We build survey and inspection aircraft to order, each for one customer. Several now ask for flights that batteries can't give, so we need a hexacopter drone that runs on a hydrogen fuel cell.

1. Volume: 12 a year, with small changes per customer.
2. Payload: 2 kg, slung underneath. The payloads have four M4 threads on 100 by 50 mm and need 200 mm of height above the ground. They are cameras and gas sensors, so keep vibration off them.
3. Endurance: 90 minutes with the full payload, on one filling.
4. Fuel cell: 2.5 kW rated output. The drives run on our 36 V system (30 to 42 V), which our chargers and spare motors share.
5. Hydrogen: our stock cylinder, 9 L at 350 bar, 210 g of gas, 173 mm in diameter and 528 mm long, neck M18 x 1.5. The crew changes it in the field without tools.
6. Take-off mass: under 25 kg, payload included, which is the limit of our operating permits.
7. Lift: at least 1.5 times the take-off weight for 10 seconds, for gusts.
8. If the fuel cell fails in flight, at least 90 seconds of powered flight to land.
9. Ready to fly, it fits a 2.4 m square pad, propellers turning.
10. For transport it goes down to 1.55 by 1.2 by 0.7 m. One person does this by hand, with the propellers left on and no wiring unplugged.
11. Leaked hydrogen must not collect. A leak, a stop command or loss of power must close the feed at its source.
12. It works outdoors in dry weather, from grass and dusty gravel.

The maker has a general light-engineering workshop for metal, plastics and sheet work, assembles its own electronics, and buys from the usual catalogue and subcontract suppliers.

# The design

**What 210 g of hydrogen allows**

Ninety minutes on 210 g means at most 140 g an hour, and the fuel cell gives 2.5 kW. These two figures size the aircraft. I budget 18 kg without payload. Adding up the pieces gives 19.0 kg and 0.8 kg of leads, so I calculate with 21.8 kg at take-off, or 214 N.

With six 760 mm propellers each rotor lifts 36 N, and the ideal hover power is 1.21 kW. Taking 0.70 for the rotors, 0.83 for the drives, 100 W for fans and avionics and 0.98 for the converter, the fuel cell must give 2.23 kW, 89 % of its rating. With 660 mm propellers the same sum gives 2.55 kW, which is too much. At the permitted 25 kg, even the large ones would need 2.7 kW. Power therefore limits the mass before the permit does.

The motors are bought 100 rpm/V outrunners, which carry the propellers directly. That constant is 0.095 N m/A: 2.0 N m continuous at 21 A and 3.4 N m at 36 A. Hover takes about 1.3 N m at an estimated 2,100 rpm. For the structure I take 90 N per rotor at full thrust.

**Arms that fold over each other**

Six arms in one plane would fit the pad, but the corner arms could not fold along the flanks without striking the side arms. So I use two levels. The side arms lie at 272 mm and stay put. The corner arms lie at 554 mm on four swivelling posts and pass over them. The discs can then overlap in plan by 79 mm, which shortens the aircraft and costs some thrust.

The front left and rear right arms fold first, by 121 degrees, until they lie along the flank. The other two fold by 90 degrees and stop outside them. Before that, the crew turns the propellers so that all blades end fore and aft. The blade lines on one flank are then 273 mm apart, against a widest chord of 72 mm.

Each post is a 35 mm spindle in two plastic bushes. Full thrust at 530 mm gives 48 N m. The bushes' middles are 124 mm apart, so each takes 385 N, about 0.9 MPa. A plain hole and pin would leave play, which the arm magnifies, so the index plunger ends in a cone that its spring wedges into a hardened seat. A 40 N m push by hand puts 2.4 kN on the pin at 16.7 mm radius. The cone of 1 in 5 turns a tenth of that, 240 N, into a push outward, which friction must hold, since the spring gives only 10 N. Whether it holds under vibration must be proved before release; if not, the pin needs a positive catch. A dowel in an arc groove stops every arm half a degree beyond the ends of its swing. For the two arms that lock at 90 degrees, the groove of a 121-degree swing would end 31 degrees too late: if the crew held the plunger out, they would run on into the arms already folded, and a hand could be caught between. The leg hubs of these two have a shorter groove that ends their swing at 90.5 degrees, which makes the hub a part in two versions.

Arm and leg share the spindle, so the leg folds too. The leads enter its bore by a port in its side, with a loop outside that follows the swing, which leaves every plug connected. The white or black column above is two printed PA12 halves, because its hollow, tapering T would be slow to mill. Nylon alone is a poor beam here, so a turned aluminium core carries the moment up to just below the head.

The arms are 20 by 1 mm tube in 7075. At the mouth of the head the moment is 90 N x 0.452 m = 41 N m, which on 270 mm³ is 151 MPa, and somewhat more inside the collar that grips the tube. The side arms bear more: where they leave the rail block it is 90 N x 0.524 m = 47 N m, or 175 MPa. 7075-T6 yields at about 500 MPa. Carbon tube would be lighter, but these tubes are slotted, doweled and pegged by screw tips, and aluminium takes that simply. The side arms slide over a turned joiner, so their moments meet in it and not in the deck.

**A chassis open at the top**

The cylinder has to lift out, so it lies on top, under a canopy with four thumb screws, on rubber in two cradles with hook-and-loop straps. Hung below, it would take the room of the fuel cell and payload, and a leak would rise through the electrics. Here it runs along the roof and out by five 12 mm vents at its highest edge.

An open chassis twists easily. Standing on two diagonal feet it sees 107 N x 0.286 m = 31 N m at each end, which turns the two flanks against each other with 31 / 0.208 x 0.688, or about 100 N m. Trussed 1.5 mm side plates behind the rails carry this as opposite bending, and a 60 mm torque tube joins them at the rear. Dowels carry the load at the corners; the screws only clamp.

At twelve aircraft a year I avoid costly tooling: yokes, blocks and mounts are milled from 6061, sheet parts are routed from phenolic laminate or laser-cut from 7075, and ducts and brackets are printed. The canopy is vacuum-formed ABS with 3 degrees of draft on its skirt. The cells are the exception. With 75 in each aircraft, 900 separators and 900 fins a year justify stamping and folding tools. Small changes for a customer need new programs, not new tools, except on the canopy and the cells.

**Cells, gas and the 36 V bus**

Seventy-five cells at 0.6 V give 45 V at 55.5 A, but up to 75 V on open circuit, which 60 V speed controllers can't bear. Forty-two cells would stay within 42 V, then sag to 25 V just when the motors want most. I keep 75 and add a bought step-down converter, which gives the bus up to 41 V and 70 A. A ten-cell, 3 Ah battery on the bus covers peaks and the emergency landing.

The stack hangs under the deck. Four 120 mm fans draw air through the deck's windows and down through folded fins; at rated load they must remove about (1.25 - 0.6) V x 75 x 55.5 A = 2.7 kW. Two blowers behind a foam filter feed the cathodes. Disc springs keep about 0.8 MPa on the cells, and deck, fan shroud and manifolds have slots where they are screwed to the rear end plate, since 75 layers may add up to 2 mm more or less.

The gas goes from 350 to 8 bar in the cylinder's neck and to 0.6 bar at a second regulator. A normally closed valve sits directly on the neck regulator, so the hose is fed only while the controller holds that valve open. The relief device blows upward through a short steel pipe.

**Building and servicing it**

Deck, lower yokes, rails and side plates come first, then torque tube, sleeves and upper yokes. Side arms and cradles follow, then each leg with its spindle goes up through the bushes and the column closes round it. Motor pods, fuel cell, converter, air box, nose, boards and battery come next, with cylinder, canopy and propellers last. To change a cylinder, the crew first sets the stop switch to stop, which shuts the tank valve and leaves its lead dead, since a live one could spark beside the gas. Then it takes off the canopy, opens two straps, parts the self-sealing hose and, at plugs beside the neck, the leads of tank valve and pressure sensor, and lifts it out with its regulator.

**Checking against the brief**

- Payload: met. The plate has the 100 by 50 mm pattern, hangs on four rubber buffers and leaves 240 mm below it, where 200 are needed. Its 2 kg hang 284 mm ahead of the middle, which the four corner rotors trim with about 2 N each. How much vibration gets through is to be tested.
- Endurance: to be tested. Hover takes 45 A from the cells, at an expected 0.66 V each, and so about 130 g an hour. The last 8 bar, 5 g, stay in the cylinder, so that gives 95 minutes. That is a thin margin, for hover only.
- Fuel cell, 2.5 kW: to be tested, cooling included. The 30 to 42 V bus is met: ten battery cells span 3.0 to 4.2 V each, and the converter stops at 41 V.
- Cylinder: met. The stock size fits, and canopy, straps and hose need no tools. Unbroken leads to tank valve and pressure sensor would tie the cylinder to the aircraft, so each has a latching plug beside the neck, one with two poles and one with three, which can't be exchanged.
- Mass: 21.8 kg by estimate against 25 kg, met. It is 1.8 kg over my own budget; the aluminium tubes and plates are where to save.
- Lift: to be tested. The bus may give 135 A for 10 s, about 4.8 kW against 2.1 kW in hover, and (4.8 / 2.1)^(2/3) is about 1.7.
- Landing on battery: to be tested. 3 Ah at some 57 A is 190 s from full; I count on two minutes.
- Pad: met, 2,032 by 2,122 mm over the blade tips on 2,400 mm square.
- Transport: met for size, about 1,390 by 1,020 by 617 mm of the 1,550 by 1,200 by 700 allowed. It needs no tools, but whether one person can swing arms and feet over grass has to be tried. That the loops of the leads follow the whole swing is to be tested.
- Hydrogen: met for the stop switch on the aircraft, the pilot's stop by radio, power loss and a leak under the canopy, which close the valve at the cylinder. Cutting the motors alone would leave the feed open, so the autopilot passes the radio stop on to the controller, which closes the tank valve. Missed for a small leak at the stack or its hoses: they stand in the open, but the one leak sensor sits under the roof. Stack and hoses need leak sensors of their own, whose places and alarm levels have to be found with gas while fans and rotors run and the purge valve opens, since a purge taken for a leak would shut the feed in flight. Venting is to be tested with gas.
- Dust and ground: filter and four-toed feet are there; filter life is to be tested. The stack's cooling air is unfiltered and the motors are open, so a test must also show how soon dust clogs the fins or wears the bearings.

The weak spots are of my own making. The rotors have no brakes or blade clips, so outside a case with slotted foam only the motors' cogging holds the folded blades. If the crew sets the blades badly before folding, they can touch. A loose blade can strike whoever carries the aircraft, and a damaged one can break in flight, so safe carrying is missed: each rotor needs a clip that takes the blades only at their folding angle and goes on before the arms swing. Its form has to be worked out for blades that lie along two arms, 31 degrees off two others and square to the side arms. What happens if a motor is started with its clip on has to be tested. And with open motors and a vented canopy, this is no aircraft for rain.

I have yet to put the added leak sensors and blade clips into the model that follows. I won't release it until both are in.

design.py (build123d, millimetres) builds the pieces and their assembly, and ends with product, the parts list, where each made piece names the folder of its shop programs. Its other words: bodies: what moves as one, the first standing still; joins: how the copies of a body hold; joints: a tree, each at 0 in the pose drawn; stops: copies that meet at the end of a range; cables: drawn only; order: each copy with the way it comes from, and how far; show: about six seconds of the product at work; carries: the load of its use; yearly: how many are made in a year; spec: the ratings, loads, sizes and flows of such a product; drives: what moves each axis; tools: tool points with their payload; balances: it walks, flies, swims or balances. Part 1 of 4:

FILE: design.py
"""Mark I: a six-rotor aircraft on a 2.5 kW hydrogen fuel cell. x is its left, y is aft, z is up."""

import math
from collections import defaultdict, namedtuple
from functools import cache

from build123d import *


# ---------------------------------------------------------------- layout
POST_X, POST_Y = 166, 408
ARM_ANGLE, ARM_REACH, ARM_Z = 31, 530, 554  # corner arms: from the cross axis, post to rotor, height
SIDE_REACH, SIDE_Z = 636, 272
FOLD = 90 + ARM_ANGLE  # a corner arm swings until it lies along the flank
LOCKS = {1: (0, FOLD), -1: (0, 90)}  # spread and folded, by the post's hand: one arm of each flank lies home, the other outside it
STOW = {hand: hand * (FOLD - folded) for hand, (_, folded) in LOCKS.items()}  # blades stand so far anticlockwise from their arm before it folds, and then all lie fore and aft, side by side
OVERRUN = 0.5  # the stops stand so many degrees beyond the ends of the swing: the pin's cone finds its seat from there, and draws the arm off the stop

# ---------------------------------------------------------------- fasteners
# Screws in tapped metal are set with medium threadlocker
PITCH = {3: 0.5, 4: 0.7, 5: 0.8, 10: 1}
CLEAR = {3: 3.4, 4: 4.5}
PILOT = {2.9: 2.3, 3.5: 2.8}  # thread-forming screws in printed nylon
INSERT_D, INSERT_L = 4, 6
DOWEL_PRESS, DOWEL_SLIP = 0.03, 0.01  # a dowel's hole is reamed so much under size where it is pressed, and so much over where it only locates

# ---------------------------------------------------------------- chassis
PLATE = 2
WEB_T = 1.5
DECK_Z, DECK_L = 257, 704
DECK_TOP = DECK_Z + PLATE
FRAME_Y = 344  # the two cross frames
RAIL_X, RAIL_LOW, RAIL_TOP = 104, 281, 356
RAIL_D, RAIL_WALL, RAIL_SEAT = 12, 0.8, 14
BLOCK_W, BLOCK_T, BOSS, BOSS_L = 16, 12, 8, 16  # corner block: width, thickness, half height and length of a rail boss
BLOCK_SCREWS = (-4, 4)
RAIL_BLOCK_L, RAIL_BLOCK_WEB, RAIL_BLOCK_SCREW = 52, 10, 19
RAIL_START = RAIL_BLOCK_L / 2 - RAIL_SEAT
RAIL_L = FRAME_Y - BLOCK_T / 2 - BOSS_L + RAIL_SEAT - RAIL_START
HALF_W = RAIL_X + BLOCK_W / 2
WEB_X = RAIL_X - BLOCK_W / 2 - WEB_T  # inner face of a side plate
WEB_LOW, WEB_TOP, WEB_CHORD, WEB_STRUT = 272, 352, 11, 7
WEB_SCREWS_Z, BULKHEAD_SCREWS_Z, CORNER_SCREWS_Z = (300, 334), (311, 325), (303, 333)
CORNER_DOWEL, CORNER_DOWELS_Z = (4, 24), (294, 342)  # two through each corner block, side plate and tube plug carry the twist: 1.3 kN each on two diagonal feet
GROMMET = (20, 15, 25, 2)  # hole, bore, flange and its thickness; an XT60 plug passes the hole
EYES = {"charge": (-294, 325), "front": (-177, 301), "hose": (68, 302), "rear": (212, 323)}  # y and z where leads and hose pass a side plate
CABLE_TIE, CABLE_TIE_REACH, CABLE_TIE_TILT, CABLE_TIES_Y = (2.5, 1), 4.5, 30, {"front": -211, "rear": 258}  # one holds each corner arm's leads on the lower rail
TORQUE_D, TORQUE_WALL, TORQUE_Z = 60, 1, sum(CORNER_SCREWS_Z) / 2  # a tube between the side plates keeps the open chassis from twisting
PLUG_FLANGE, PLUG_L, PLUG_FLOOR, PLUG_BORE, PLUG_EYE = 2, 13, 6, 55, 22
BULKHEAD_Y = FRAME_Y + BLOCK_T / 2
CORNER_R = 4  # inside corners of routed and milled outlines

# ---------------------------------------------------------------- yokes and posts
YOKE_T, YOKE_BAR, YOKE_ARM, YOKE_RING, YOKE_FILLET = 12, 14, 26, 66, 9
YOKE_WINDOW, YOKE_FLOOR, YOKE_SLOT = 19, 1.5, 9
RING_SLOT_R, RING_SLOT_W, RING_SPOKE = 25, 7, 12  # three slots lighten and drain each ring
YOKE_TOP_Z = 379  # underside of the upper yoke
BLOCK_Z = DECK_TOP + YOKE_T
BUSH_BORE, BUSH_OD, BUSH_L, BUSH_FLANGE, BUSH_T = 35, 39, 12, 47, 2
BUSH_PRESS = 0.08  # the bush is sold so much over its seat
SLEEVE_D, SLEEVE_WAIST, SLEEVE_BORE, SLEEVE_WALL, SLEEVE_PILOT = 60, 55, 48, 1.5, 2
SLEEVE_Z = BLOCK_Z - SLEEVE_PILOT
SLEEVE_L = YOKE_TOP_Z + SLEEVE_PILOT - SLEEVE_Z
WAIST_FROM, WAIST_TO = 10, 47
LAND_BORE, LAND_FROM, LAND_TO = 37, 87, 100  # a thick ring inside the sleeve carries the lock close to the spindle
WINDOW_ANGLE, WINDOW_FROM, WINDOW_TO, WINDOW_FLOOR = 135, 50, 101, 3
SLEEVE_SCREW_R, SLEEVE_SCREW_ANGLES = 27, (15, -105)
SLEEVE_VENTS, SLEEVE_VENT_D, SLEEVE_EYE_D, SLEEVE_EYE_ANGLE = (60, 72, 84), 4, 2.5, 22
LOCK_Z, LOCK_M, LOCK_PIN, LOCK_TRAVEL = 362, 10, 6, 6  # thread, pin and travel
LOCK_TIP, LOCK_CONE = 5, 5  # the pin ends in a cone of 1 in 5, which its spring wedges in a seat, without play
LOCK_SEAT, LOCK_SEAT_R = (10, 5), 16.7  # a hardened bush in the spindle: its size, and the radius of its face
BAND_BORE, BAND_L, BAND_RAMP = 23, 12, 2  # the spindle's wall is as thick as the seats are long
HAND_TORQUE = 40  # N m on a post, which lock, stop and dowels bear
SPINDLE_D, SPINDLE_BORE, SPINDLE_L = BUSH_BORE - 0.07, 32, 168
CORE_D, CORE_BORE, CORE_L, CORE_CONE, CORE_SPIGOT, CORE_MOUTH = 26, 24, 93, 12, 15, 29
SPINDLE_Z = DECK_TOP - BUSH_T
PORT_D, PORT_Z, PORT_ANGLE = 20, 336, 106  # where the leads enter the spindle; an XT60 plug passes
HUB_PIN, HUB_PIN_Z, COLUMN_PIN, COLUMN_PIN_Z = (4, 8), 272, (6, 55), 406
STOP_PIN, STOP_OUT, STOP_GROOVE = (6, 14), 4.5, 6.4
STOP_R = (BUSH_FLANGE + STOP_GROOVE) / 2 + 0.1
HUB_D, HUB_T, HUB_BORE, HUB_SPIGOT = 64, 6, 25, 20
HUB_EAR_U, HUB_EAR_L, HUB_EAR_H, HUB_BOLT_Z = 19, 9, 16, 240

# ---------------------------------------------------------------- columns and arms
COLUMN_Z = 392
COLUMN_ROWS = [(0, 31, 31), (12, 30.5, 30.5), (28, 27, 27.5), (48, 23, 23.5), (68, 21, 21), (88, 20.5, 19), (108, 21, 17.5),
               (122, 23.5, 16), (133, 28, 15), (141, 35, 14), (147, 45, 12.5), (152, 57, 10.5), (156, 68, 8)]  # height, half length, half width
CORE_SEAT = (104, SPINDLE_Z + SPINDLE_L + CORE_L + 1 - COLUMN_Z)
COLUMN_WAY = [(20, SPINDLE_D / 2), (22, 26), (28, 24.5), (48, 20.5), (68, 18.5), (88, 16), (100, 14.6), *[(z, CORE_D / 2) for z in CORE_SEAT],
              (CORE_SEAT[1], 11.5), (135, 11), (146, 6.5)]  # height and radius of the hollow
COLUMN_POCKET, COLUMN_POCKET_Z, COLUMN_RIBS = (20.5, 26), (4, 22), (24, 11)  # the foot is hollow between its screws and its dowel
HEAD_D, HEAD_IN, HEAD_OUT, HEAD_END = 29, -102, 78, 4
COLLAR_D, COLLAR_FROM, COLLAR_TO, EAR_REACH, EAR_W = 33, 38, 74, 16, 11
HEAD_Z = ARM_Z - COLUMN_Z
TAIL_SCREWS, TAIL_SCREW_SEAT, TAIL_BORE, TAIL_BOSS = (-85, -57), 12.5, 23.5, 9
ARM_END, ARM_PIN, ARM_PIN_U = -14, (3, 26), -4  # the tube ends just behind the post and is whole where it is bent most; a dowel clocks and keeps it
LEAD_WAY_W, LEAD_WAY_U = 11, -34  # the leads turn in the head and enter the tube by its end
COLUMN_SCREWS = [(-28, 11), (28, 11), (-17, 120), (17, 120), (46, HEAD_Z + EAR_REACH), (64, HEAD_Z + EAR_REACH), (64, HEAD_Z - EAR_REACH), (-85, HEAD_Z - EAR_REACH + 1)]
SPLIT, COLUMN_SPLIT = 0.4, 0.8  # gaps that the screws of a milled and of a printed clamp draw on; those on nylon are set to 0.3 N m
COLUMN_FLOAT = 0.3  # end play over the upper bush
ARM_D, ARM_WALL, PEG_HOLE = 20, 1, 3.2
ARM_SLOT, ARM_EXIT = (34, 13), -132  # the slot where the leads leave: size, and place from the rotor
LINER_T, LINER_RIM, LINER_PLAY, LINER_L = 1, 1, 0.25, 6  # edge guards in slots, ports and tube ends
SIDE_ROOT, ROOT_CLAMPS = 40, (-86, -55, -24, 24, 55, 86)
JOINER_L, JOINER_BORE, JOINER_SPIGOT = 184, 15, ARM_D - 2 * ARM_WALL - 0.2
CLAMP_W, CLAMP_L, CLAMP_BOLT = 10, 40, 15
CLAMP_H = SIDE_Z - DECK_TOP

# ---------------------------------------------------------------- legs
LEG_T, LEG_GAP, LEG_W = 2.5, 26, 60
LEG_TOP, LEG_KNEE, LEG_SHIN, LEG_KNEE_R = SPINDLE_Z - HUB_T, 195, 181, 45
FOOT_U, FOOT_Z, LEG_TIP = 140, 14, 9
LEG_WINDOWS = [[(-20, 220), (19, 220), (-6, 172), (-20, 190)], [(23, 200), (3, 166), (18, 148), (53, 136)],
               [(31, 134), (64, 123), (79, 98), (66, 92)], [(75, 83), (86, 88), (103, 61), (98, 56)]]
LEG_WINDOW_R, LEG_EYE = 2.5, (14, 8, 236)
SPACER_D, SPACER_EDGE, LEG_SPACERS = 7, 0.3, [(24.5, 207), (-7, 166), (70, 89)]
TOE_REACH, TOE_W, TOE_T, TOE_EDGE, FOOT_LUG = 44, 22, 3, 1.5, (10, 20)

# ---------------------------------------------------------------- motor pods
MOUNT_IN, MOUNT_STEP, MOUNT_OUT, MOUNT_W, MOUNT_R = -78, -45, 52, 44, 14
MOUNT_TOP, MOUNT_LOW, MOUNT_PLATE, MOUNT_WALL, MOUNT_EYE = 15, -14, 2.5, 1.8, 22
MOUNT_WINDOW, MOUNT_WINDOWS_X = (14, 28), (-28, 28)  # under the motor
NECK_W, NECK_TOP, NECK_SHOULDER, SHOULDER_R = 38, 13, 7, 5
MOUNT_SLOTS, MOUNT_SLOT_W, SLOT_CUTTER, SLOT_FROM, SLOT_TO, SLOT_DEPTH = (3, -9), 4, 20, -25, 48, 5
CAP_L, CAP_FLANGE, CAP_RIB, CAP_H = 32, 5, 23, 12.5
CAP_X = MOUNT_IN + CAP_L / 2
CAP_SCREWS = [(CAP_X + a * 9, b * 15) for a in (-1, 1) for b in (-1, 1)]
ESC_SCREWS = [(-41, -18), (-41, 18), (48, 0)]
ESC_FROM, ESC_TO, ESC_W, ESC_H, ESC_FLANGE = -76, 34, 28, 14, 1.5
MOTOR_D, MOTOR_H, MOTOR_PCD, PROP_PCD = 98, 31, 40, 23
MOTOR_SCREWS = [(MOTOR_PCD / 2 * math.cos(math.radians(a)), MOTOR_PCD / 2 * math.sin(math.radians(a))) for a in range(45, 360, 90)]
PROP_SCREWS = [(PROP_PCD / 2 * math.cos(math.radians(a)), PROP_PCD / 2 * math.sin(math.radians(a))) for a in range(45, 360, 90)]
MOTOR_BEARING, MOTOR_BEARINGS_Z = (15, 28, 7), (3, 17)  # 6902
PROP_D, PROP_PITCH, PROP_HUB, PROP_HUB_H, PROP_BORE, PROP_PLATE_T, PROP_EDGE = 760, 267, 38, 12, 10, 3, 1
BLADE_ROWS = [(12, 26, 9, 0), (30, 33, 8, 9), (55, 47, 6.5, 21), (90, 66, 5.5, 23), (135, 72, 4.8, None), (190, 64, 4, None),
              (250, 52, 3.2, None), (310, 40, 2.5, None), (355, 29, 2, None), (PROP_D / 2, 17, 1.4, None)]  # radius, chord, thickness, angle at the root

# ---------------------------------------------------------------- canopy and nose
CANOPY_WALL, CANOPY_R, CANOPY_DRAFT = 1.2, 8, 3
CANOPY_LOW, CANOPY_CREASE, CANOPY_TOP, CANOPY_HALF, CANOPY_FLAT = 366, 399, 467, 105, 60
CANOPY_FRONT, CANOPY_BROW, CANOPY_SEAM_Z, CANOPY_BACK, CANOPY_TAIL = -328, -171, 431, 289, 364
CANOPY_CUT_Y, CANOPY_CUT_Z, CANOPY_SCREW_Z = 322, 396, 379
VENT, VENT_X, VENTS_Y = (32, 12), 94, (76, 304)  # the windows in the shoulders, in plan
PANEL_DEPTH, PANEL_TAPER, ROOF_RIB, ROOF_BAY, ROOF_BAYS_Y = 1, 78, 6, (140, 100), (58, 204)  # shallow sunk panels stiffen the rear half
SHOULDER_PANELS = [[(20, 10), (121, 10), (108, 44), (20, 44)], [(131, 10), (186, 10), (221, 72), (107, 72)], [(196, 10), (282, 10), (282, 72), (231, 72)]]  # aft, and down from the roof
RIDGE_VENT_D, RIDGE_VENTS_X, RIDGE_VENT_DROP = 12, (-40, -20, 0, 20, 40), 7  # at the top of the tail, level with the roof
NOSE_WALL, NOSE_R = 1.2, 16
NOSE_ROWS = [(-330, 84, 79, 243, 429), (-372, 81, 75, 251, 407), (-414, 75, 70, 265, 380), (-456, 67, 64, 281, 348), (-497, 59, 58, 295, 317)]  # y, half width below and above, bottom, top
NOSE_HOOD_Z, NOSE_SCREWS = 393, [(x, z) for x in (-74, 74) for z in (286, 362)]
SHELF_Z, SHELF_W, SHELF_L, SHELF_T, SHELF_BACK = 298, 100, 102, 2.5, (280, 372)
SHELF_SCREWS = [(x, z) for x in (-42, 42) for z in (286, 362)]
BULKHEAD_EYE = (50, 34, 330)  # width, height and level of the cable window
STOP_SWITCH, SWITCH_PANEL_W = (72, 364), 24  # sheltered between torque tube and upper yoke

# ---------------------------------------------------------------- hydrogen store, all of it
TANK_D, TANK_L, TANK_DOME, TANK_NECK, TANK_WALL = 173, 528, 62, (34, 24), 6.5  # 9 L at 350 bar, neck M18 x 1.5
TANK_Y, TANK_Z = -221, 376  # face of the neck, axis
CRADLES_Y, CRADLE_T, CRADLE_TOP, CRADLE_RIM = (-104, 180), 21, 388, 10
CRADLE_FEET, CRADLE_ARCH, CRADLE_WINDOW, CRADLE_WEB = (-88, -30, 30, 88), (46, 20), (37, 83), 8
STRAP_W, STRAP_T, STRAP_DROP = 16, 1.2, 2.5
PAD_T, PAD_ANGLE = 2, 120  # the cylinder lies on rubber, and has as much room at its sides to swell
BRIDGE_Y, BRIDGE_T, BRIDGE_LEG, BRIDGE_BEAM, BRIDGE_FORK, DOME_PLAY = -205, 22, 9, (345, 354), (19, 27), 0.3
BRIDGE_FOOT, MAST_T, MAST_TOP = WEB_X - BRIDGE_LEG / 2, 8, 446
TAIL_SPACER, TAIL_BUFFER_THREAD = (10, 4.3, 15), 7
PORTS_AHEAD, RELIEF_PORT, PIPE_SEAT = 70, 30, 10  # the regulator's outlet and relief port: ahead of the neck, the latter from the axis, depth of its socket
PIPE_D, PIPE_WALL, PIPE_R, PIPE_TOP, PIPE_PASS = 6, 1, 18, 424, 16  # the relief pipe rises through the canopy's right shoulder, and lifts out with the cylinder
HOSE_CLIP_X = 70  # on the neck bridge

# ---------------------------------------------------------------- fuel cell, its inside
CELLS, CELL_L, CELL_H = 75, 228, 42
MEMBRANE_T, SEPARATOR_T, FIN_H = 1.3, 0.1, 1.7
CELL_T = MEMBRANE_T + SEPARATOR_T + FIN_H
STACK_Y, STACK_Z = 89, 225
STACK_L = CELLS * CELL_T
STACK_FLOAT = 2  # the stack may come out so much longer or shorter: whatever is screwed to the rear end plate has slots
FIN_T, FIN_PITCH, FIN_COUNT = 0.08, 2, 99
FIN_L = (FIN_COUNT - 1) * FIN_PITCH
ANODE, ANODE_DEPTH, ANODE_FEED = (FIN_L, 36), 0.3, (1.5, 3)  # the hydrogen's room inside the membrane's seal; width and pitch of the two ways to each port
RIB, RIB_COUNT, RIB_PITCH = (184, 2), 8, 4  # the flat top of a rib
SEAL_T, SEAL_FROM, LAYER_EAR = 2, FIN_L / 2 + 0.3, 11.4  # the port seals are squeezed 15 %
GAS_X, GAS_D = 104, 5
COLLECTOR_T, INSULATOR_T, TAB_X, TAB_W, TAB_Z = 0.5, 1, -39.5, 18, 272  # the tabs stand in line with the gap between two root clamps
GAS_RING = (6, 1.8)  # O-rings reach through insulator and collector, from end plate to cell, squeezed 17 %
GAS_RING_SEAT = GAS_RING[0] + 2 * GAS_RING[1] + 0.2
END_T, END_H, END_FLOOR, END_GRID, END_POCKET, END_RIB = 10, 64, 2, (6, 2), (29, 19), 2.5
END_Y = STACK_L / 2 + COLLECTOR_T + INSULATOR_T  # inner face of an end plate, from the stack's middle
OUTER_Y = END_Y + END_T
DISC_STACK = (12.5, 6.2, 19.2)  # DIN 2093 A, 13 nested pairs pressed by 2.9: 1.3 kN a rod and 0.8 MPa on the cells, 0.6 MPa once they have set by 1 %
TIE_SLEEVE = (6, 4.2, 2 * OUTER_Y + DISC_STACK[2] - 0.2)  # cut to the pressed stack; keeps the rods off the cells, and the four outer ones locate each layer within 0.1
TIE_L, TIE_FRONT, TIE_HOLE, HANGERS_X, SHROUD_SCREWS_X, MANIFOLD_SCREWS_Z = 295, 7.5, 6.2, (-80, 80), (-30, 30), (-18, 18)
TIE_Z = (CELL_H + TIE_HOLE) / 2
TIE_RODS = [(x, s * TIE_Z) for x in (-GAS_X, 0, GAS_X) for s in (-1, 1)]
PROBE, PROBE_X, PROBE_OUT = (1.6, 36, 1), FIN_L / 2 - 24.5 * FIN_PITCH, 4  # the thermistor lies in a fold of the middle cell's fin
PURGE_TURN = 45  # the purge valve is set askew, clear of the tie rods
FAN_S, FAN_T, FAN_P, FAN_BORE, FAN_HUB, FAN_BLADES, FAN_PITCH = 120, 25, 105, 115, 42, 7, 122
FANS = [(a * FAN_PITCH / 2, b * FAN_PITCH / 2) for a in (-1, 1) for b in (-1, 1)]
GRILLE_T, GRILLE_BAR, GRILLE_RINGS = 1.6, 1.6, (21, 28, 35, 42, 49, 56)
FAN_SCREWS = [(a * FAN_P / 2, b * FAN_P / 2) for a in (-1, 1) for b in (-1, 1)]
SHROUD_Z, SHELL = 178, 1.4  # wall of the printed air ducts
GASKET_T, GASKET_SET, GASKET_RIM, GASKET_END = 4, 2.8, 4, 3  # closed-cell foam, squeezed 30 %
MANIFOLD_DEPTH, EXHAUST_DEPTH, EAR_T, DUCT_D, DUCT_Y = 24, 11, 3, 22, -84
DRAIN_D, DRAIN_Y, DRAIN_LOW = 4, -23, 148
BLOWERS_X, BLOWER_Z, BLOWER_D, BLOWER_T, BLOWER_OUT, BLOWER_OUT_X, BLOWER_PCD = (-50, 50), 160, 66, 36, 16, 22, 48
BOX_HALF, BOX_FRONT, BOX_BACK, BOX_LOW, BOX_SHOULDER, BOX_NECK, BOX_R = 125, -130, -60, 95, 205, 100, 6
BOX_ROOF, OUTLET_SEAL, OUTLET_PLAY = 2.5, 26, 0.6
SNOUT_HALF, SNOUT_FRONT, LOUVRES, LOUVRE, FILTER_T = 55, -195, 7, (84, 7, 13), 10
FILTER_SET, FILTER_WALL, FILTER_POST, FILTER_WINDOW = 7, 2, 7.5, (96, 96, 26)  # the pad's rim is squeezed 30 %
FILTER_SCREWS = [(a * 46, b * 46) for a in (-1, 1) for b in (-1, 1)]
BOX_SCREWS = [(x, y) for x in (-82, 82) for y in (-124, -66)]
REG_X, REG_Y, REG_Z, REG_D, REG_L, REG_SCREWS = 171, -92, 157, 48, 34, (-30, 30)  # the blue second-stage regulator
CAGE_FROM, CAGE_TO, CAGE_LOW, CAGE_TOP, CAGE_X, CAGE_T = -48, 62, 159, 239, 159, 3
GUARD_D, GUARD_X, GUARDS_Y = 10, 152, (-40, 45)
CONTROL_BOARD, CONTROL_X, CONTROL_Y, CONTROL_Z = (100, 70), 133, 8, 199
CONTROL_HOLES = [(a * 45, b * 30) for a in (-1, 1) for b in (-1, 1)]
CONTROL_SOCKETS = {"bus": (-32, 14), "blowers": (-32, -8), "supply": (-26, -29), "fans": (-8, -29), "purge": (10, -29), "probe": (26, -29), "pressure": (42, -14), "tank": (-9, 9), "anode": (2, -5)}

# ---------------------------------------------------------------- power and payload
BOARD_T, BOARD_R, BOARD_HOLE = 1.6, 3, 3.2
POWER_BOARD, POWER_Y, POWER_LIFT = (150, 96), -180, 6
POWER_HOLES = [(a * 70, b * 43) for a in (-1, 1) for b in (-1, 1)]
OUTLET_X, OUTLETS_Y, INLETS_X, INLET_Y = 62, (-22, 0, 22), (-28, 0, 28), -38
XT60_PIN, XT90_PIN = 4.4, 5.6
SIGNAL_X, POWER_SOCKETS = 52, {"autopilot": (52, -40), "data": (50, -33), "controller": (30, 41), "stop": (52, 41), "converter": (-50, 41)}
XT60, XT90 = (16, 8, 24, 7.2), (21, 10, 30, 11)  # mated pair: width, thickness, length, pin pitch
BATTERY, BATTERY_Y = (140, 68, 38), -284
CONVERTER, CONVERTER_Y, CONVERTER_HOLES = (120, 76, 34), -175, [(a * 52, b * 30) for a in (-1, 1) for b in (-1, 1)]
DECK_EYES = {"in": (-81, -160), "out": (-50, -235)}  # where the converter's leads pass the deck
FUSE = (16, 12, 44)
CLIP_D, CLIP_T, CLIP_W, CLIP_EYE = 6, 1.2, 9, 10  # the clips that keep the stack's leads from pulling on its tabs
CLIPS = [(-79, STACK_Y + s * (STACK_L / 2 + 27)) for s in (-1, 1)]
BUFFER_D, BUFFER_H, BUFFERS = 15, 15, [(x, y) for x in (-80, 80) for y in (-318, -250)]
PAYLOAD_PLATE, PAYLOAD_HOLES = (180, 88), [(a * 50, b * 25) for a in (-1, 1) for b in (-1, 1)]
DECK_WINDOWS = [(0, CONVERTER_Y, 84, 60), *[(x, y, 66, l) for x in (-42, 42) for y, l in ((-64, 48), (65, 62), (133, 58), (274, 108))],
                *[(x, BATTERY_Y, 44, 48) for x in (-38, 38)]]  # middle, width, length

UP = (Align.CENTER, Align.CENTER, Align.MIN)
DOWN = (Align.CENTER, Align.CENTER, Align.MAX)
X, Y, Z = Vector(1, 0, 0), Vector(0, 1, 0), Vector(0, 0, 1)

# ================================================================ holes
Bore = namedtuple("Bore", "at along d depth tap tap_depth ream countersink", defaults=(0, 0, 0, 0))


def polar(r, angle, z=0):
    return Vector(r * math.cos(math.radians(angle)), r * math.sin(math.radians(angle)), z)


def tapped(at, along, size, depth, through=False):
    """A tapped hole; a blind one is drilled three pitches deeper than its thread."""
    return Bore(at, along, size - PITCH[size], depth + (0 if through else 3 * PITCH[size]), size, depth)


def doweled(at, along, d, depth, pressed=True):
    return Bore(at, along, d - 0.2, depth, ream=d - DOWEL_PRESS if pressed else d + DOWEL_SLIP)


def drill(holes):
    """Cuts these holes in the part that is being built."""
    for hole in holes:
        with Locations(Plane(hole.at, z_dir=hole.along)):
            Cylinder((hole.ream or hole.d) / 2, hole.depth, align=UP, mode=Mode.SUBTRACT)
            if hole.tap:
                Cylinder(hole.tap / 2, hole.tap_depth, align=UP, mode=Mode.SUBTRACT)
            if hole.countersink:
                Cone(hole.countersink / 2, hole.d / 2, (hole.countersink - hole.d) / 2, align=UP, mode=Mode.SUBTRACT)


def stub(at, along, d, length):
    """Adds a round boss to the part that is being built."""
    with Locations(Plane(at, z_dir=along)):
        Cylinder(d / 2, length, align=UP)


def slotted(plane, points, d, depth, upright=True):
    """Cuts slots for screws of the stack's rear end plate, along the plane's y or x, in the part that is being built."""
    with BuildSketch(plane) as slots:
        with Locations(*points):
            SlotCenterToCenter(2 * STACK_FLOAT, d, rotation=90 * upright)
    extrude(slots.sketch, amount=depth, mode=Mode.SUBTRACT)


def through(points, d, thickness):
    return [Bore((x, y, thickness), -Z, d, thickness) for x, y in points]


def inside_corners(sketch):
    """The corners of a sketch's outline that point into it."""
    face = sketch.faces()[0]
    return [v for v in face.outer_wire().vertices() if sum(face.is_inside(Vector(v) + polar(0.2, a + 7)) for a in range(0, 360, 30)) > 6]


# ================================================================ chassis
YOKE_RINGS = [(s * POST_X, FRAME_Y - POST_Y) for s in (-1, 1)]
YOKE_SCREWS = [(s * RAIL_X + u, 0) for s in (-1, 1) for u in BLOCK_SCREWS]
STOP_ANGLE = 180 + FOLD / 2 - ARM_ANGLE


def at_rings(r, angle):
    """The same place on both rings of a yoke."""
    spot = Vector(YOKE_RINGS[1]) + polar(r, angle)
    return [(s * spot.X, spot.Y) for s in (-1, 1)]


COUNTERSINK = 6.8  # ISO 10642 M3
YOKE_SLEEVE_HOLES = [Bore((x, y, YOKE_T), -Z, CLEAR[3], YOKE_T, countersink=COUNTERSINK) for angle in SLEEVE_SCREW_ANGLES for x, y in at_rings(SLEEVE_SCREW_R, angle)]
YOKE_STOP_HOLES = [doweled((x, y, 0), Z, STOP_PIN[0], YOKE_T) for x, y in at_rings(STOP_R, STOP_ANGLE)]
YOKE_BUFFER_HOLES = [Bore((0, -YOKE_BAR / 2, YOKE_T / 2), Y, CLEAR[4], YOKE_BAR)]  # for the cylinder's aft stop
LEAD_IN = 0.5


def yoke(pilot_up):
    """A cross bar with a ring at each end, which holds a bush and locates one end of a post sleeve. The stop pin or the sleeve's screws stand in the ring's spokes."""
    root, ring = Vector(RAIL_X + 2, -2), Vector(YOKE_RINGS[1])
    way = (ring - root).normalized()
    spoke, land = STOP_ANGLE if pilot_up else SLEEVE_SCREW_ANGLES[0], math.degrees((RING_SPOKE + RING_SLOT_W) / RING_SLOT_R)
    with BuildPart() as part:
        with BuildSketch() as outline:
            Rectangle(2 * RAIL_X, YOKE_BAR)
            SlotCenterPoint((root + ring) / 2, ring, YOKE_ARM)
            with Locations(ring):
                Circle(YOKE_RING / 2)
            mirror(about=Plane.YZ)
            fillet(inside_corners(outline.sketch_local), YOKE_FILLET)
        extrude(amount=YOKE_T)
        with BuildSketch():
            SlotCenterPoint(root + way * 30, root + way * 44, YOKE_WINDOW)
            for k in range(3):
                with BuildLine(mode=Mode.PRIVATE):
                    arc = CenterArc(ring, RING_SLOT_R, spoke + 120 * k + land / 2, 120 - land)
                SlotArc(arc, RING_SLOT_W)
            mirror(about=Plane.YZ)
        extrude(amount=YOKE_T, mode=Mode.SUBTRACT)
        with BuildSketch(Plane.XY.offset(YOKE_FLOOR)):
            with Locations((RAIL_X / 2 - 3, 0)):
                SlotOverall(RAIL_X - 16, YOKE_SLOT)
            mirror(about=Plane.YZ)
        extrude(amount=YOKE_T, mode=Mode.SUBTRACT)
        pilot_z, flange_z, inward = (YOKE_T, 0, Z) if pilot_up else (0, YOKE_T, -Z)
        drill(Bore((x, y, pilot_z), -inward, SLEEVE_D, SLEEVE_PILOT) for x, y in YOKE_RINGS)
        drill(Bore((x, y, flange_z), inward, BUSH_OD, YOKE_T, countersink=BUSH_OD + 2 * LEAD_IN) for x, y in YOKE_RINGS)
        drill(through(YOKE_SCREWS, CLEAR[4], YOKE_T))
    return part.part


def make_lower_yoke():
    with BuildPart() as part:
        add(yoke(pilot_up=True))
        drill(YOKE_STOP_HOLES)
    return part.part


def make_upper_yoke():
    with BuildPart() as part:
        add(yoke(pilot_up=False))
        drill(YOKE_SLEEVE_HOLES + YOKE_BUFFER_HOLES)
    return part.part


BLOCK_H = YOKE_TOP_Z - BLOCK_Z
RAIL_SOCKET = RAIL_D + 0.1  # room for the bond line
CORNER_BLOCK_HOLES = [
    *[Bore((0, BLOCK_T / 2 + BOSS_L, z - BLOCK_Z), -Y, RAIL_SOCKET, RAIL_SEAT, countersink=RAIL_SOCKET + 2 * LEAD_IN) for z in (RAIL_LOW, RAIL_TOP)],
    *[tapped((x, 0, z), way, 4, 13) for x in BLOCK_SCREWS for z, way in ((0, Z), (BLOCK_H, -Z))],
    *[tapped((0, -BLOCK_T / 2, z - BLOCK_Z), Y, 3, BLOCK_T, through=True) for z in BULKHEAD_SCREWS_Z],
    *[Bore((-BLOCK_W / 2, 0, z - BLOCK_Z), X, CLEAR[4], BLOCK_W) for z in CORNER_SCREWS_Z],
    *[doweled((-BLOCK_W / 2, 0, z - BLOCK_Z), X, CORNER_DOWEL[0], BLOCK_W) for z in CORNER_DOWELS_Z]]


def make_corner_block():
    """Stands between the yokes and takes the ends of two rails."""
    with BuildPart() as part:
        with BuildSketch(Plane.YZ) as outline:
            Rectangle(BLOCK_T, BLOCK_H, align=(Align.CENTER, Align.MIN))
            Rectangle(BLOCK_T / 2 + BOSS_L, RAIL_LOW + BOSS - BLOCK_Z, align=Align.MIN)
            with Locations((0, RAIL_TOP - BLOCK_Z)):
                Rectangle(BLOCK_T / 2 + BOSS_L, 2 * BOSS, align=(Align.MIN, Align.CENTER))
            fillet(inside_corners(outline.sketch_local), CORNER_R + 2)
        extrude(amount=BLOCK_W / 2, both=True)
        drill(CORNER_BLOCK_HOLES)
    return part.part


ARM_PASS = ARM_D + 0.2
RAIL_BLOCK_HOLES = [
    Bore((BLOCK_W / 2, 0, SIDE_Z - DECK_TOP), -X, ARM_PASS, BLOCK_W),
    *[Bore((0, s * RAIL_BLOCK_L / 2, z - DECK_TOP), -s * Y, RAIL_SOCKET, RAIL_SEAT, countersink=RAIL_SOCKET + 2 * LEAD_IN) for s in (-1, 1) for z in (RAIL_LOW, RAIL_TOP)],
    *[tapped((0, s * RAIL_BLOCK_SCREW, 0), Z, 3, 8) for s in (-1, 1)],
    *[tapped((-BLOCK_W / 2, 0, z - DECK_TOP), X, 3, 8) for z in WEB_SCREWS_Z]]


def make_rail_block():
    """Joins the front and rear rails of one flank; the side arm bears in its foot."""
    with BuildPart() as part:
        with BuildSketch(Plane.YZ) as outline:
            Rectangle(RAIL_BLOCK_WEB, RAIL_TOP - DECK_TOP, align=(Align.CENTER, Align.MIN))
            Rectangle(RAIL_BLOCK_L, RAIL_LOW + BOSS - DECK_TOP, align=(Align.CENTER, Align.MIN))
            with Locations((0, RAIL_TOP - DECK_TOP)):
                Rectangle(RAIL_BLOCK_L, 2 * BOSS)
            fillet(inside_corners(outline.sketch_local), CORNER_R + 2)
        extrude(amount=BLOCK_W / 2, both=True)
        drill(RAIL_BLOCK_HOLES)
    return part.part


def make_rail():
    with BuildPart() as part:
        with BuildSketch():
            Circle(RAIL_D / 2)
            Circle(RAIL_D / 2 - RAIL_WALL, mode=Mode.SUBTRACT)
        extrude(amount=RAIL_L)
    return part.part


END_PLATES_Y = [STACK_Y + s * (END_Y + END_T / 2) for s in (-1, 1)]
TABS_Y = [STACK_Y + s * (STACK_L + COLLECTOR_T) / 2 for s in (-1, 1)]
CLAMP_BOLTS = [(x, s * CLAMP_BOLT) for x in ROOT_CLAMPS for s in (-1, 1)]
DECK_CORNERS = [(x, s * FRAME_Y) for x, _ in YOKE_SCREWS for s in (-1, 1)]
DECK_RAIL_BLOCKS = [(a * RAIL_X, b * RAIL_BLOCK_SCREW) for a in (-1, 1) for b in (-1, 1)]
DECK_CRADLES = [(x, y) for y in CRADLES_Y for x in CRADLE_FEET]
DECK_BRIDGE = [(s * BRIDGE_FOOT, BRIDGE_Y) for s in (-1, 1)]
FRONT_HANGERS, REAR_HANGERS = ([(x, y) for x in HANGERS_X] for y in END_PLATES_Y)
DECK_POWER = [(x, POWER_Y + y) for x, y in POWER_HOLES]
DECK_CONVERTER = [(x, CONVERTER_Y + y) for x, y in CONVERTER_HOLES]
DECK_HOLES = [*through(DECK_CORNERS + FRONT_HANGERS + BUFFERS, CLEAR[4], PLATE), *through(DECK_EYES.values(), GROMMET[0], PLATE),
              *through(CLAMP_BOLTS + DECK_RAIL_BLOCKS + DECK_CRADLES + DECK_BRIDGE + DECK_POWER + DECK_CONVERTER + BOX_SCREWS + CLIPS, CLEAR[3], PLATE)]
SLOT_W = 5


def make_deck():
    """The floor of the chassis: the fuel cell hangs under it and draws its cooling air through the windows."""
    with BuildPart() as part:
        with BuildSketch():
            RectangleRounded(2 * HALF_W + 2, DECK_L, CORNER_R)
            for x, y, width, length in DECK_WINDOWS:
                with Locations((x, y)):
                    RectangleRounded(width, length, 2 * CORNER_R, mode=Mode.SUBTRACT)
            for y, width in zip(TABS_Y, (SLOT_W, SLOT_W + 2 * STACK_FLOAT)):
                with Locations((TAB_X, y)):
                    SlotOverall(TAB_W + 8, width, mode=Mode.SUBTRACT)
            with Locations(*[(0, BATTERY_Y + s * (BATTERY[1] / 2 + SLOT_W / 2)) for s in (-1, 1)]):
                SlotOverall(STRAP_W + 8, SLOT_W, mode=Mode.SUBTRACT)
        extrude(amount=PLATE)
        drill(DECK_HOLES)
        slotted(Plane.XY, REAR_HANGERS, CLEAR[4], PLATE)
    return part.part


WEB_PANEL = 300  # from here aft the plate is solid, and takes the torque tube's moment
WEB_STATIONS = sorted((-FRAME_Y, BRIDGE_Y, 0, *CRADLES_Y, WEB_PANEL))
WEB_SCREWS = [(y, z) for y in WEB_STATIONS[1:-1] for z in WEB_SCREWS_Z]
WEB_BOLTS = [(s * FRAME_Y, z) for s in (-1, 1) for z in CORNER_SCREWS_Z]
WEB_DOWELS = [(s * FRAME_Y, z) for s in (-1, 1) for z in CORNER_DOWELS_Z]
WEB_DOWEL_HOLES = [doweled((y, z - WEB_LOW, WEB_T), -Z, CORNER_DOWEL[0], WEB_T, pressed=False) for y, z in WEB_DOWELS]
WEB_BAYS, WEB_POST = (2, 1, 1, 2, 1), 8


def make_side_plate():
    """A truss behind the rails, whose diagonals rise toward the posts and so are pulled; a window is left shut where a grommet sits.
    Drawn flat: x runs aft and y up from its lower edge."""
    height, eyes = WEB_TOP - WEB_LOW, [(y, z - WEB_LOW) for y, z in EYES.values()]
    with BuildSketch() as windows:
        for start, end, bays in zip(WEB_STATIONS, WEB_STATIONS[1:], WEB_BAYS):
            bay = (end - start - 2 * WEB_POST + WEB_STRUT) / bays
            for k in range(bays):
                middle, size = start + WEB_POST - WEB_STRUT / 2 + (k + 0.5) * bay, (bay - WEB_STRUT, height - 2 * WEB_CHORD)
                with Locations((middle, height / 2)):
                    Rectangle(*size)
                    Rectangle(math.hypot(*size) + 4, WEB_STRUT, rotation=math.copysign(math.degrees(math.atan2(size[1], size[0])), middle), mode=Mode.SUBTRACT)
        fillet(windows.vertices(), CORNER_R)
    with BuildPart() as part:
        with BuildSketch():
            RectangleRounded(2 * BULKHEAD_Y, height, CORNER_R, align=(Align.CENTER, Align.MIN))
            add([window for window in windows.faces() if not any(window.is_inside(eye) for eye in eyes)], mode=Mode.SUBTRACT)
            with Locations((0, SIDE_Z - WEB_LOW)):
                Circle(ARM_D / 2 + 0.5, mode=Mode.SUBTRACT)
        extrude(amount=WEB_T)
        drill(through([(y, z - WEB_LOW) for y, z in WEB_SCREWS], CLEAR[3], WEB_T))
        drill(through([(y, z - WEB_LOW) for y, z in WEB_BOLTS], CLEAR[4], WEB_T))
        drill(through(eyes, GROMMET[0], WEB_T) + WEB_DOWEL_HOLES)
    return part.part


TORQUE_L = 2 * (WEB_X - PLUG_FLANGE)
PLUG_R = TORQUE_D / 2 - TORQUE_WALL - 0.1  # room for the bond line
PLUG_OUTSIDE = [(PLUG_R - LEAD_IN, PLUG_L), (PLUG_R, PLUG_L - LEAD_IN), (PLUG_R, PLUG_FLANGE), (TORQUE_D / 2, PLUG_FLANGE), (TORQUE_D / 2, 0)]
PLUG_INSIDE = [(PLUG_BORE / 2, PLUG_L), (PLUG_BORE / 2, PLUG_FLOOR), (PLUG_EYE / 2, PLUG_FLOOR), (PLUG_EYE / 2, 0)]
PLUG_HOLES = [*[tapped((z - TORQUE_Z, 0, 0), Z, 4, PLUG_FLOOR, through=True) for z in CORNER_SCREWS_Z],
              *[doweled((z - TORQUE_Z, 0, 0), Z, CORNER_DOWEL[0], PLUG_FLOOR, pressed=False) for z in CORNER_DOWELS_Z]]


def make_torque_tube():
    """A twist of the chassis turns the side plates against each other, and so twists this tube."""
    return make_ring(TORQUE_D, TORQUE_D - 2 * TORQUE_WALL, TORQUE_L)


def make_tube_plug():
    """Bonded in an end of the torque tube, and doweled and bolted to side plate and corner block."""
    with BuildPart() as part:
        with BuildSketch(Plane.XZ):
            Polygon(*PLUG_OUTSIDE, *reversed(PLUG_INSIDE), align=None)
        revolve(axis=Axis.Z)
        drill(PLUG_HOLES)
    return part.part


BULKHEAD_SCREWS = [(s * RAIL_X, z) for s in (-1, 1) for z in BULKHEAD_SCREWS_Z]
SWITCH_BUSH, SWITCH_HOLE, SWITCH_BACK = 6, 6.2, 15


def make_bulkhead():
    """Closes the front cross frame and carries nose and avionics; drawn flat."""
    with BuildPart() as part:
        with BuildSketch():
            with Locations((0, BLOCK_H / 2)):
                RectangleRounded(2 * HALF_W, BLOCK_H - 1, CORNER_R)
            with Locations((0, BULKHEAD_EYE[2] - BLOCK_Z)):
                RectangleRounded(*BULKHEAD_EYE[:2], 2 * CORNER_R, mode=Mode.SUBTRACT)
        extrude(amount=PLATE)
        drill(through([(x, z - BLOCK_Z) for x, z in BULKHEAD_SCREWS + NOSE_SCREWS + SHELF_SCREWS], CLEAR[3], PLATE))
    return part.part


def make_switch_panel():
    """Screwed to the back of the rear left corner block, it reaches over the torque tube; drawn flat."""
    x, level, low = STOP_SWITCH[0], STOP_SWITCH[1] - BLOCK_Z, BULKHEAD_SCREWS_Z[0] - BOSS - BLOCK_Z
    with BuildPart() as part:
        with BuildSketch() as outline:
            with Locations((HALF_W, level + SWITCH_PANEL_W / 2)):
                Rectangle(HALF_W - x + SWITCH_PANEL_W / 2, SWITCH_PANEL_W, align=Align.MAX)
                Rectangle(BLOCK_W, level + SWITCH_PANEL_W / 2 - low, align=Align.MAX)
            fillet(outline.vertices(), CORNER_R)
        extrude(amount=PLATE)
        drill(through([(RAIL_X, z - BLOCK_Z) for z in BULKHEAD_SCREWS_Z], CLEAR[3], PLATE) + through([(x, level)], SWITCH_HOLE, PLATE))
    return part.part


def make_payload_plate():
    with BuildPart() as part:
        with BuildSketch():
            RectangleRounded(*PAYLOAD_PLATE, 2 * CORNER_R)
            RectangleRounded(70, 44, 2 * CORNER_R, mode=Mode.SUBTRACT)
        extrude(amount=PLATE)
        drill(through([(x, y - BATTERY_Y) for x, y in BUFFERS] + PAYLOAD_HOLES, CLEAR[4], PLATE))
    return part.part


# ================================================================ posts
SLEEVE_PROFILE = [(SLEEVE_D / 2 - 0.03 - LEAD_IN, 0), (SLEEVE_D / 2 - 0.03, LEAD_IN), (SLEEVE_D / 2 - 0.03, WAIST_FROM), (SLEEVE_WAIST / 2, WAIST_FROM + 6), (SLEEVE_WAIST / 2, WAIST_TO - 3),
                  (SLEEVE_D / 2 - 0.03, WAIST_TO + 2), (SLEEVE_D / 2 - 0.03, SLEEVE_L - LEAD_IN), (SLEEVE_D / 2 - 0.03 - LEAD_IN, SLEEVE_L)]
SLEEVE_RELIEF, SLEEVE_THROAT = SLEEVE_D - 2 * SLEEVE_WALL, SLEEVE_WAIST - 2 * SLEEVE_WALL
SLEEVE_TOP = [(SLEEVE_BORE / 2, SLEEVE_L), (SLEEVE_BORE / 2, LAND_TO), (LAND_BORE / 2, LAND_TO)]
SLEEVE_GROOVE = (WAIST_TO + 5, LAND_FROM - 2)
SLEEVE_INSIDE = [(SLEEVE_RELIEF / 2 - 1, 0), (SLEEVE_RELIEF / 2 - 1, WAIST_FROM), (SLEEVE_THROAT / 2, WAIST_FROM + 4), (SLEEVE_THROAT / 2, SLEEVE_GROOVE[1]), (LAND_BORE / 2, LAND_FROM)]

def sleeve_holes(hand):
    wall = (SLEEVE_D - LAND_BORE) / 2 + 1
    lock, vents = -hand * WINDOW_ANGLE, -hand * (WINDOW_ANGLE + ARM_ANGLE)
    return [tapped(polar(SLEEVE_D / 2, lock, LOCK_Z - SLEEVE_Z), polar(-1, lock), LOCK_M, wall, through=True),
            *[Bore(polar(SLEEVE_D / 2, vents, z), polar(-1, vents), SLEEVE_VENT_D, wall) for z in SLEEVE_VENTS],
            *[Bore(polar(SLEEVE_D / 2, vents + a, SLEEVE_VENTS[-1]), polar(-1, vents + a), SLEEVE_EYE_D, wall) for a in (-SLEEVE_EYE_ANGLE, SLEEVE_EYE_ANGLE)],
            *[tapped(polar(SLEEVE_SCREW_R, lock + hand * angle, SLEEVE_L), -Z, 3, 8) for angle in SLEEVE_SCREW_ANGLES]]


def make_sleeve_a():
    """Front left and rear right. Spaces the yokes, carries the lock, and is open toward the chassis (+x) for the leads."""
    with BuildPart() as part:
        with BuildSketch(Plane.XZ):
            Polygon(*SLEEVE_PROFILE, *SLEEVE_TOP, *reversed(SLEEVE_INSIDE), align=None)
        revolve(axis=Axis.Z)
        drill([Bore((0, 0, SLEEVE_GROOVE[0]), Z, SLEEVE_RELIEF, SLEEVE_GROOVE[1] - SLEEVE_GROOVE[0])])
        with Locations((WINDOW_FLOOR, 0, WINDOW_FROM)):
            Box(SLEEVE_D, 2 * SLEEVE_D, WINDOW_TO - WINDOW_FROM, align=(Align.MIN, Align.CENTER, Align.MIN), mode=Mode.SUBTRACT)
        drill(sleeve_holes(1))
    return part.part


def make_sleeve_b():
    with BuildPart() as part:
        mirror(make_sleeve_a(), about=Plane.XZ)
    return part.part


def lock_ways(hand):
    """Where the seats of a spindle face, from its arm."""
    return [polar(1, hand * (ARM_ANGLE - angle)) for angle in LOCKS[hand]]


def spindle_holes(hand):
    r = SPINDLE_D / 2
    return [Bore(polar(r, hand * PORT_ANGLE, PORT_Z - SPINDLE_Z), polar(-1, hand * PORT_ANGLE), PORT_D, 7),
            *[doweled(way * r + Z * BAND_Z, -way, LOCK_SEAT[0], 8) for way in lock_ways(hand)],
            *[doweled((0, r, z - SPINDLE_Z), -Y, d, 2 * r) for (d, _), z in ((HUB_PIN, HUB_PIN_Z), (COLUMN_PIN, COLUMN_PIN_Z))]]


BAND_Z = LOCK_Z - SPINDLE_Z
SPINDLE_PROFILE = [(SPINDLE_D / 2 - LEAD_IN, 0), (SPINDLE_D / 2, LEAD_IN), (SPINDLE_D / 2, SPINDLE_L - 1), (SPINDLE_D / 2 - LEAD_IN, SPINDLE_L)]
SPINDLE_BELOW, SPINDLE_ABOVE = ([(SPINDLE_BORE / 2, end), (SPINDLE_BORE / 2, BAND_Z + s * (BAND_L / 2 + BAND_RAMP)), (BAND_BORE / 2, BAND_Z + s * BAND_L / 2)] for s, end in ((-1, 0), (1, SPINDLE_L)))


def post_spindle(hand):
    """Carries the column above and the leg below; the arm's leads run up its bore, and the lock's two seats are pressed into its band."""
    with BuildPart() as part:
        with BuildSketch(Plane.XZ):
            Polygon(*SPINDLE_PROFILE, *SPINDLE_ABOVE, *reversed(SPINDLE_BELOW), align=None)
        revolve(axis=Axis.Z)
        drill(spindle_holes(hand))
    return part.part


def make_spindle_a():
    return post_spindle(1)


def make_spindle_b():
    return post_spindle(-1)


HUB_SPIGOT_D = SPINDLE_BORE - 0.1  # room for retaining compound
CORE_RIM = SPINDLE_PROFILE[-1][0]
CORE_TOP = [(CORE_D / 2 - 0.3, CORE_L), (CORE_D / 2, CORE_L - 0.3), (CORE_D / 2, CORE_CONE), (CORE_RIM, 2), (CORE_RIM, 0)]
CORE_FOOT = [(HUB_SPIGOT_D / 2 - LEAD_IN, -CORE_SPIGOT), (HUB_SPIGOT_D / 2, LEAD_IN - CORE_SPIGOT), (HUB_SPIGOT_D / 2, 0), (CORE_RIM, 0)]
CORE_INSIDE = [(CORE_MOUTH / 2, -CORE_SPIGOT), (CORE_MOUTH / 2, 0), (CORE_BORE / 2, CORE_CONE - 2)]


def make_post_core():
    """Bonded in the top of the spindle, it takes the arm's moment just under the head, so that the column's seam stays shut."""
    with BuildPart() as part:
        with BuildSketch(Plane.XZ):
            Polygon(*CORE_TOP, *reversed(CORE_FOOT[:-1]), *CORE_INSIDE, (CORE_BORE / 2, CORE_L), align=None)
        revolve(axis=Axis.Z)
    return part.part


STOP_HALF = FOLD / 2 + OVERRUN - math.degrees((STOP_GROOVE - STOP_PIN[0]) / 2 / STOP_R)
STOP_DEPTH = STOP_OUT - BUSH_T + 0.5
HUB_HOLES = [doweled((0, HUB_SPIGOT_D / 2, HUB_PIN_Z - SPINDLE_Z), -Y, HUB_PIN[0], HUB_SPIGOT_D),
             *[Bore((s * HUB_EAR_U, LEG_GAP / 2, HUB_BOLT_Z - SPINDLE_Z), -Y, CLEAR[4], LEG_GAP) for s in (-1, 1)]]


def leg_hub(hand):
    """Plugs the foot of the spindle and bears on the lower bush; the leg plates are bolted to its two ears. Its groove ends the swing just beyond the arm's locks."""
    with BuildPart() as part:
        Cylinder(HUB_D / 2, HUB_T, align=DOWN)
        Cylinder(HUB_SPIGOT_D / 2, HUB_SPIGOT, align=UP)
        chamfer(part.edges().group_by(Axis.Z)[-1], LEAD_IN)
        with BuildSketch(Plane.XY.offset(-HUB_T)):
            with Locations((-HUB_EAR_U, 0), (HUB_EAR_U, 0)):
                RectangleRounded(HUB_EAR_L, LEG_GAP, 2)
        extrude(amount=-HUB_EAR_H)
        with BuildSketch(Plane.XY.offset(-STOP_DEPTH)):
            with BuildLine():
                arc = CenterArc((0, 0), STOP_R, 180 - STOP_HALF, 2 * STOP_HALF - FOLD + LOCKS[hand][1])
            SlotArc(arc, STOP_GROOVE)
        extrude(amount=HUB_T, mode=Mode.SUBTRACT)
        drill([Bore((0, 0, HUB_SPIGOT), -Z, HUB_BORE, HUB_SPIGOT + HUB_T), *HUB_HOLES])
    return part.part


def make_leg_hub_a():
    return leg_hub(1)


def make_leg_hub_b():
    return leg_hub(-1)


@cache
def column():
    """The T-shaped column, whole: x runs out along the arm."""
    with BuildPart() as part:
        for z, length, width in COLUMN_ROWS:
            with BuildSketch(Plane.XY.offset(z)):
                Ellipse(length + 0.01, width)
        loft()
        with BuildPart(Plane.YZ.shift_origin((0, 0, HEAD_Z))) as head:
            for d, start, end in ((HEAD_D, HEAD_IN, HEAD_OUT), (COLLAR_D, COLLAR_FROM, COLLAR_TO)):
                with Locations((0, 0, start)):
                    Cylinder(d / 2, end - start, align=UP)
            chamfer([e for e in head.edges().filter_by(GeomType.CIRCLE) if e.radius > HEAD_D / 2 + 1 or not COLLAR_FROM - 1 < e.arc_center.X < COLLAR_TO + 1], 1.5)
        with BuildSketch(Plane.XZ):
            with Locations(((COLLAR_FROM + COLLAR_TO) / 2, HEAD_Z)):
                RectangleRounded(COLLAR_TO - COLLAR_FROM - 4, 2 * EAR_REACH + 10, 6)
            with Locations(*COLUMN_SCREWS[:2], COLUMN_SCREWS[-1]):
                Circle(6)
        extrude(amount=EAR_W / 2, both=True)
        with BuildSketch(Plane.XZ):
            seat = YOKE_TOP_Z + YOKE_T + BUSH_T + COLUMN_FLOAT - COLUMN_Z
            Polygon((0, 0), (BUSH_FLANGE / 2 + 1, 0), (BUSH_FLANGE / 2 + 1, seat), (SPINDLE_D / 2, seat), *[(r, z) for z, r in COLUMN_WAY], (0, COLUMN_WAY[-1][0]), align=None)
        revolve(axis=Axis.Z, mode=Mode.SUBTRACT)
        with BuildSketch(Plane.XY.offset(COLUMN_POCKET_Z[0])) as pockets:
            Circle(COLUMN_POCKET[1] - 0.5)
            Circle(COLUMN_POCKET[0], mode=Mode.SUBTRACT)
            Rectangle(HUB_D, COLUMN_RIBS[0], mode=Mode.SUBTRACT)
            Rectangle(COLUMN_RIBS[1], HUB_D, mode=Mode.SUBTRACT)
            fillet(pockets.vertices(), 1)
        extrude(amount=COLUMN_POCKET_Z[1] - COLUMN_POCKET_Z[0], mode=Mode.SUBTRACT)
        mouth = ARM_END - LINER_T - 0.5
        with BuildSketch(Plane.XZ):
            Polygon((0, CORE_SEAT[1] + 0.5), (-11, CORE_SEAT[1] + 0.5), (LEAD_WAY_U, 146), (LEAD_WAY_U, HEAD_Z), (mouth, HEAD_Z), (mouth, 144), (0, 136), align=None)
        extrude(amount=LEAD_WAY_W / 2, both=True, mode=Mode.SUBTRACT)
        with BuildPart(mode=Mode.SUBTRACT):
            stub((mouth, 0, HEAD_Z), -X, TAIL_BORE, mouth - HEAD_IN - HEAD_END)
            drill(Bore((u, -HEAD_D / 2, HEAD_Z), Y, TAIL_BOSS, HEAD_D) for u in TAIL_SCREWS)
        drill([Bore((HEAD_OUT, 0, HEAD_Z), -X, ARM_D, HEAD_OUT - mouth)])
        drill(Bore((u, -length / 2 - 0.3, z), Y, d + 0.2, length + 0.6) for u, z, (d, length) in ((0, COLUMN_PIN_Z - COLUMN_Z, COLUMN_PIN), (ARM_PIN_U, HEAD_Z, ARM_PIN)))
        drill(Bore((u, -HUB_D / 2, z), Y, CLEAR[3], HUB_D) for u, z, _ in COLUMN_SEATS)
    return part.part


COLUMN_SEATS = [(u, z, EAR_W / 2) for u, z in COLUMN_SCREWS] + [(u, HEAD_Z, TAIL_SCREW_SEAT) for u in TAIL_SCREWS]


def make_column_screw_half():
    with BuildPart() as part:
        add(column())
        split(bisect_by=Plane.XZ.offset(COLUMN_SPLIT / 2), keep=Keep.TOP)
        drill(Bore((u, -seat, z), -Y, 6.2, HUB_D / 2) for u, z, seat in COLUMN_SEATS)
    return part.part


def make_column_nut_half():
    with BuildPart() as part:
        add(column())
        split(bisect_by=Plane.XZ.offset(-COLUMN_SPLIT / 2), keep=Keep.BOTTOM)
        for u, z, seat in COLUMN_SEATS:
            with BuildSketch(Plane.XZ.offset(-seat)):
                with Locations((u, z)):
                    RegularPolygon(2.9, 6, major_radius=False)
            extrude(amount=-HUB_D / 2, mode=Mode.SUBTRACT)
    return part.part


# ================================================================ arms and pods
def arm_holes(reach, pins=(), pegs=()):
    """The tip of a screw in each upper hole clocks the tube in its clamp."""
    return [*[Bore((u, 0, ARM_D / 2), -Z, PEG_HOLE, 3) for u in (*pegs, reach + CAP_X)], *[doweled((u, ARM_D / 2, 0), -Y, ARM_PIN[0], ARM_D) for u in pins]]


def arm(span, slots, holes):
    with BuildPart() as part:
        with BuildSketch(Plane.YZ.offset(span[0])):
            Circle(ARM_D / 2)
            Circle(ARM_D / 2 - ARM_WALL, mode=Mode.SUBTRACT)
        extrude(amount=span[1] - span[0])
        with BuildSketch():
            with Locations(*[(u, 0) for u in slots]):
                SlotOverall(*ARM_SLOT)
        extrude(amount=-ARM_D, mode=Mode.SUBTRACT)
        drill(holes)
    return part.part


CORNER_ARM = (ARM_END, ARM_REACH + MOUNT_STEP), (ARM_REACH + ARM_EXIT,), arm_holes(ARM_REACH, pins=[ARM_PIN_U])
SIDE_ARM = (SIDE_ROOT, SIDE_REACH + MOUNT_STEP), (SIDE_REACH + ARM_EXIT,), arm_holes(SIDE_REACH, pegs=[x for x in ROOT_CLAMPS if x > SIDE_ROOT])


def make_corner_arm():
    return arm(*CORNER_ARM)


def make_side_arm():
    return arm(*SIDE_ARM)


JOINER_END = [(JOINER_SPIGOT / 2 - LEAD_IN, JOINER_L / 2), (JOINER_SPIGOT / 2, JOINER_L / 2 - LEAD_IN), (JOINER_SPIGOT / 2, SIDE_ROOT), (ARM_D / 2, SIDE_ROOT)]
JOINER_HOLES = [Bore((-(ARM_D if abs(x) < SIDE_ROOT else JOINER_SPIGOT) / 2, 0, x), X, PEG_HOLE, 3) for x in ROOT_CLAMPS]


def make_arm_joiner():
    """Both side arms slide over its ends, so that their bending moments meet in it and not in the deck. Their leads enter by its window."""
    with BuildPart() as part:
        with BuildSketch(Plane.XZ):
            half = [(JOINER_BORE / 2, JOINER_L / 2), *JOINER_END]
            Polygon(*half, *[(r, -z) for r, z in reversed(half)], align=None)
        revolve(axis=Axis.Z)
        with BuildSketch(Plane.XZ):
            SlotOverall(*ARM_SLOT, rotation=90)
        extrude(amount=ARM_D, mode=Mode.SUBTRACT)
        drill(JOINER_HOLES)
    return part.part


def liner(opening, d, bore):
    """Keeps the leads off the cut edge of an opening in a tube. The tube's axis is x, and the opening faces -z."""
    with BuildPart() as part:
        for grow, inside in ((-LINER_PLAY, bore), (LINER_RIM, d + 0.1)):
            with BuildPart():
                with BuildSketch():
                    add(opening)
                    offset(amount=grow)
                extrude(amount=-d)
                with BuildSketch(Plane.YZ):
                    Circle(d / 2 + LINER_T + 0.05)
                    Circle(inside / 2, mode=Mode.SUBTRACT)
                extrude(amount=d, both=True, mode=Mode.INTERSECT)
        with BuildSketch():
            add(opening)
            offset(amount=-LINER_PLAY - LINER_T)
        extrude(amount=-d, mode=Mode.SUBTRACT)
    return part.part


def make_slot_liner():
    return liner(SlotOverall(*ARM_SLOT), ARM_D, JOINER_BORE)


def make_port_liner():
    return liner(Circle(PORT_D / 2), SPINDLE_D, SPINDLE_BORE - 1)
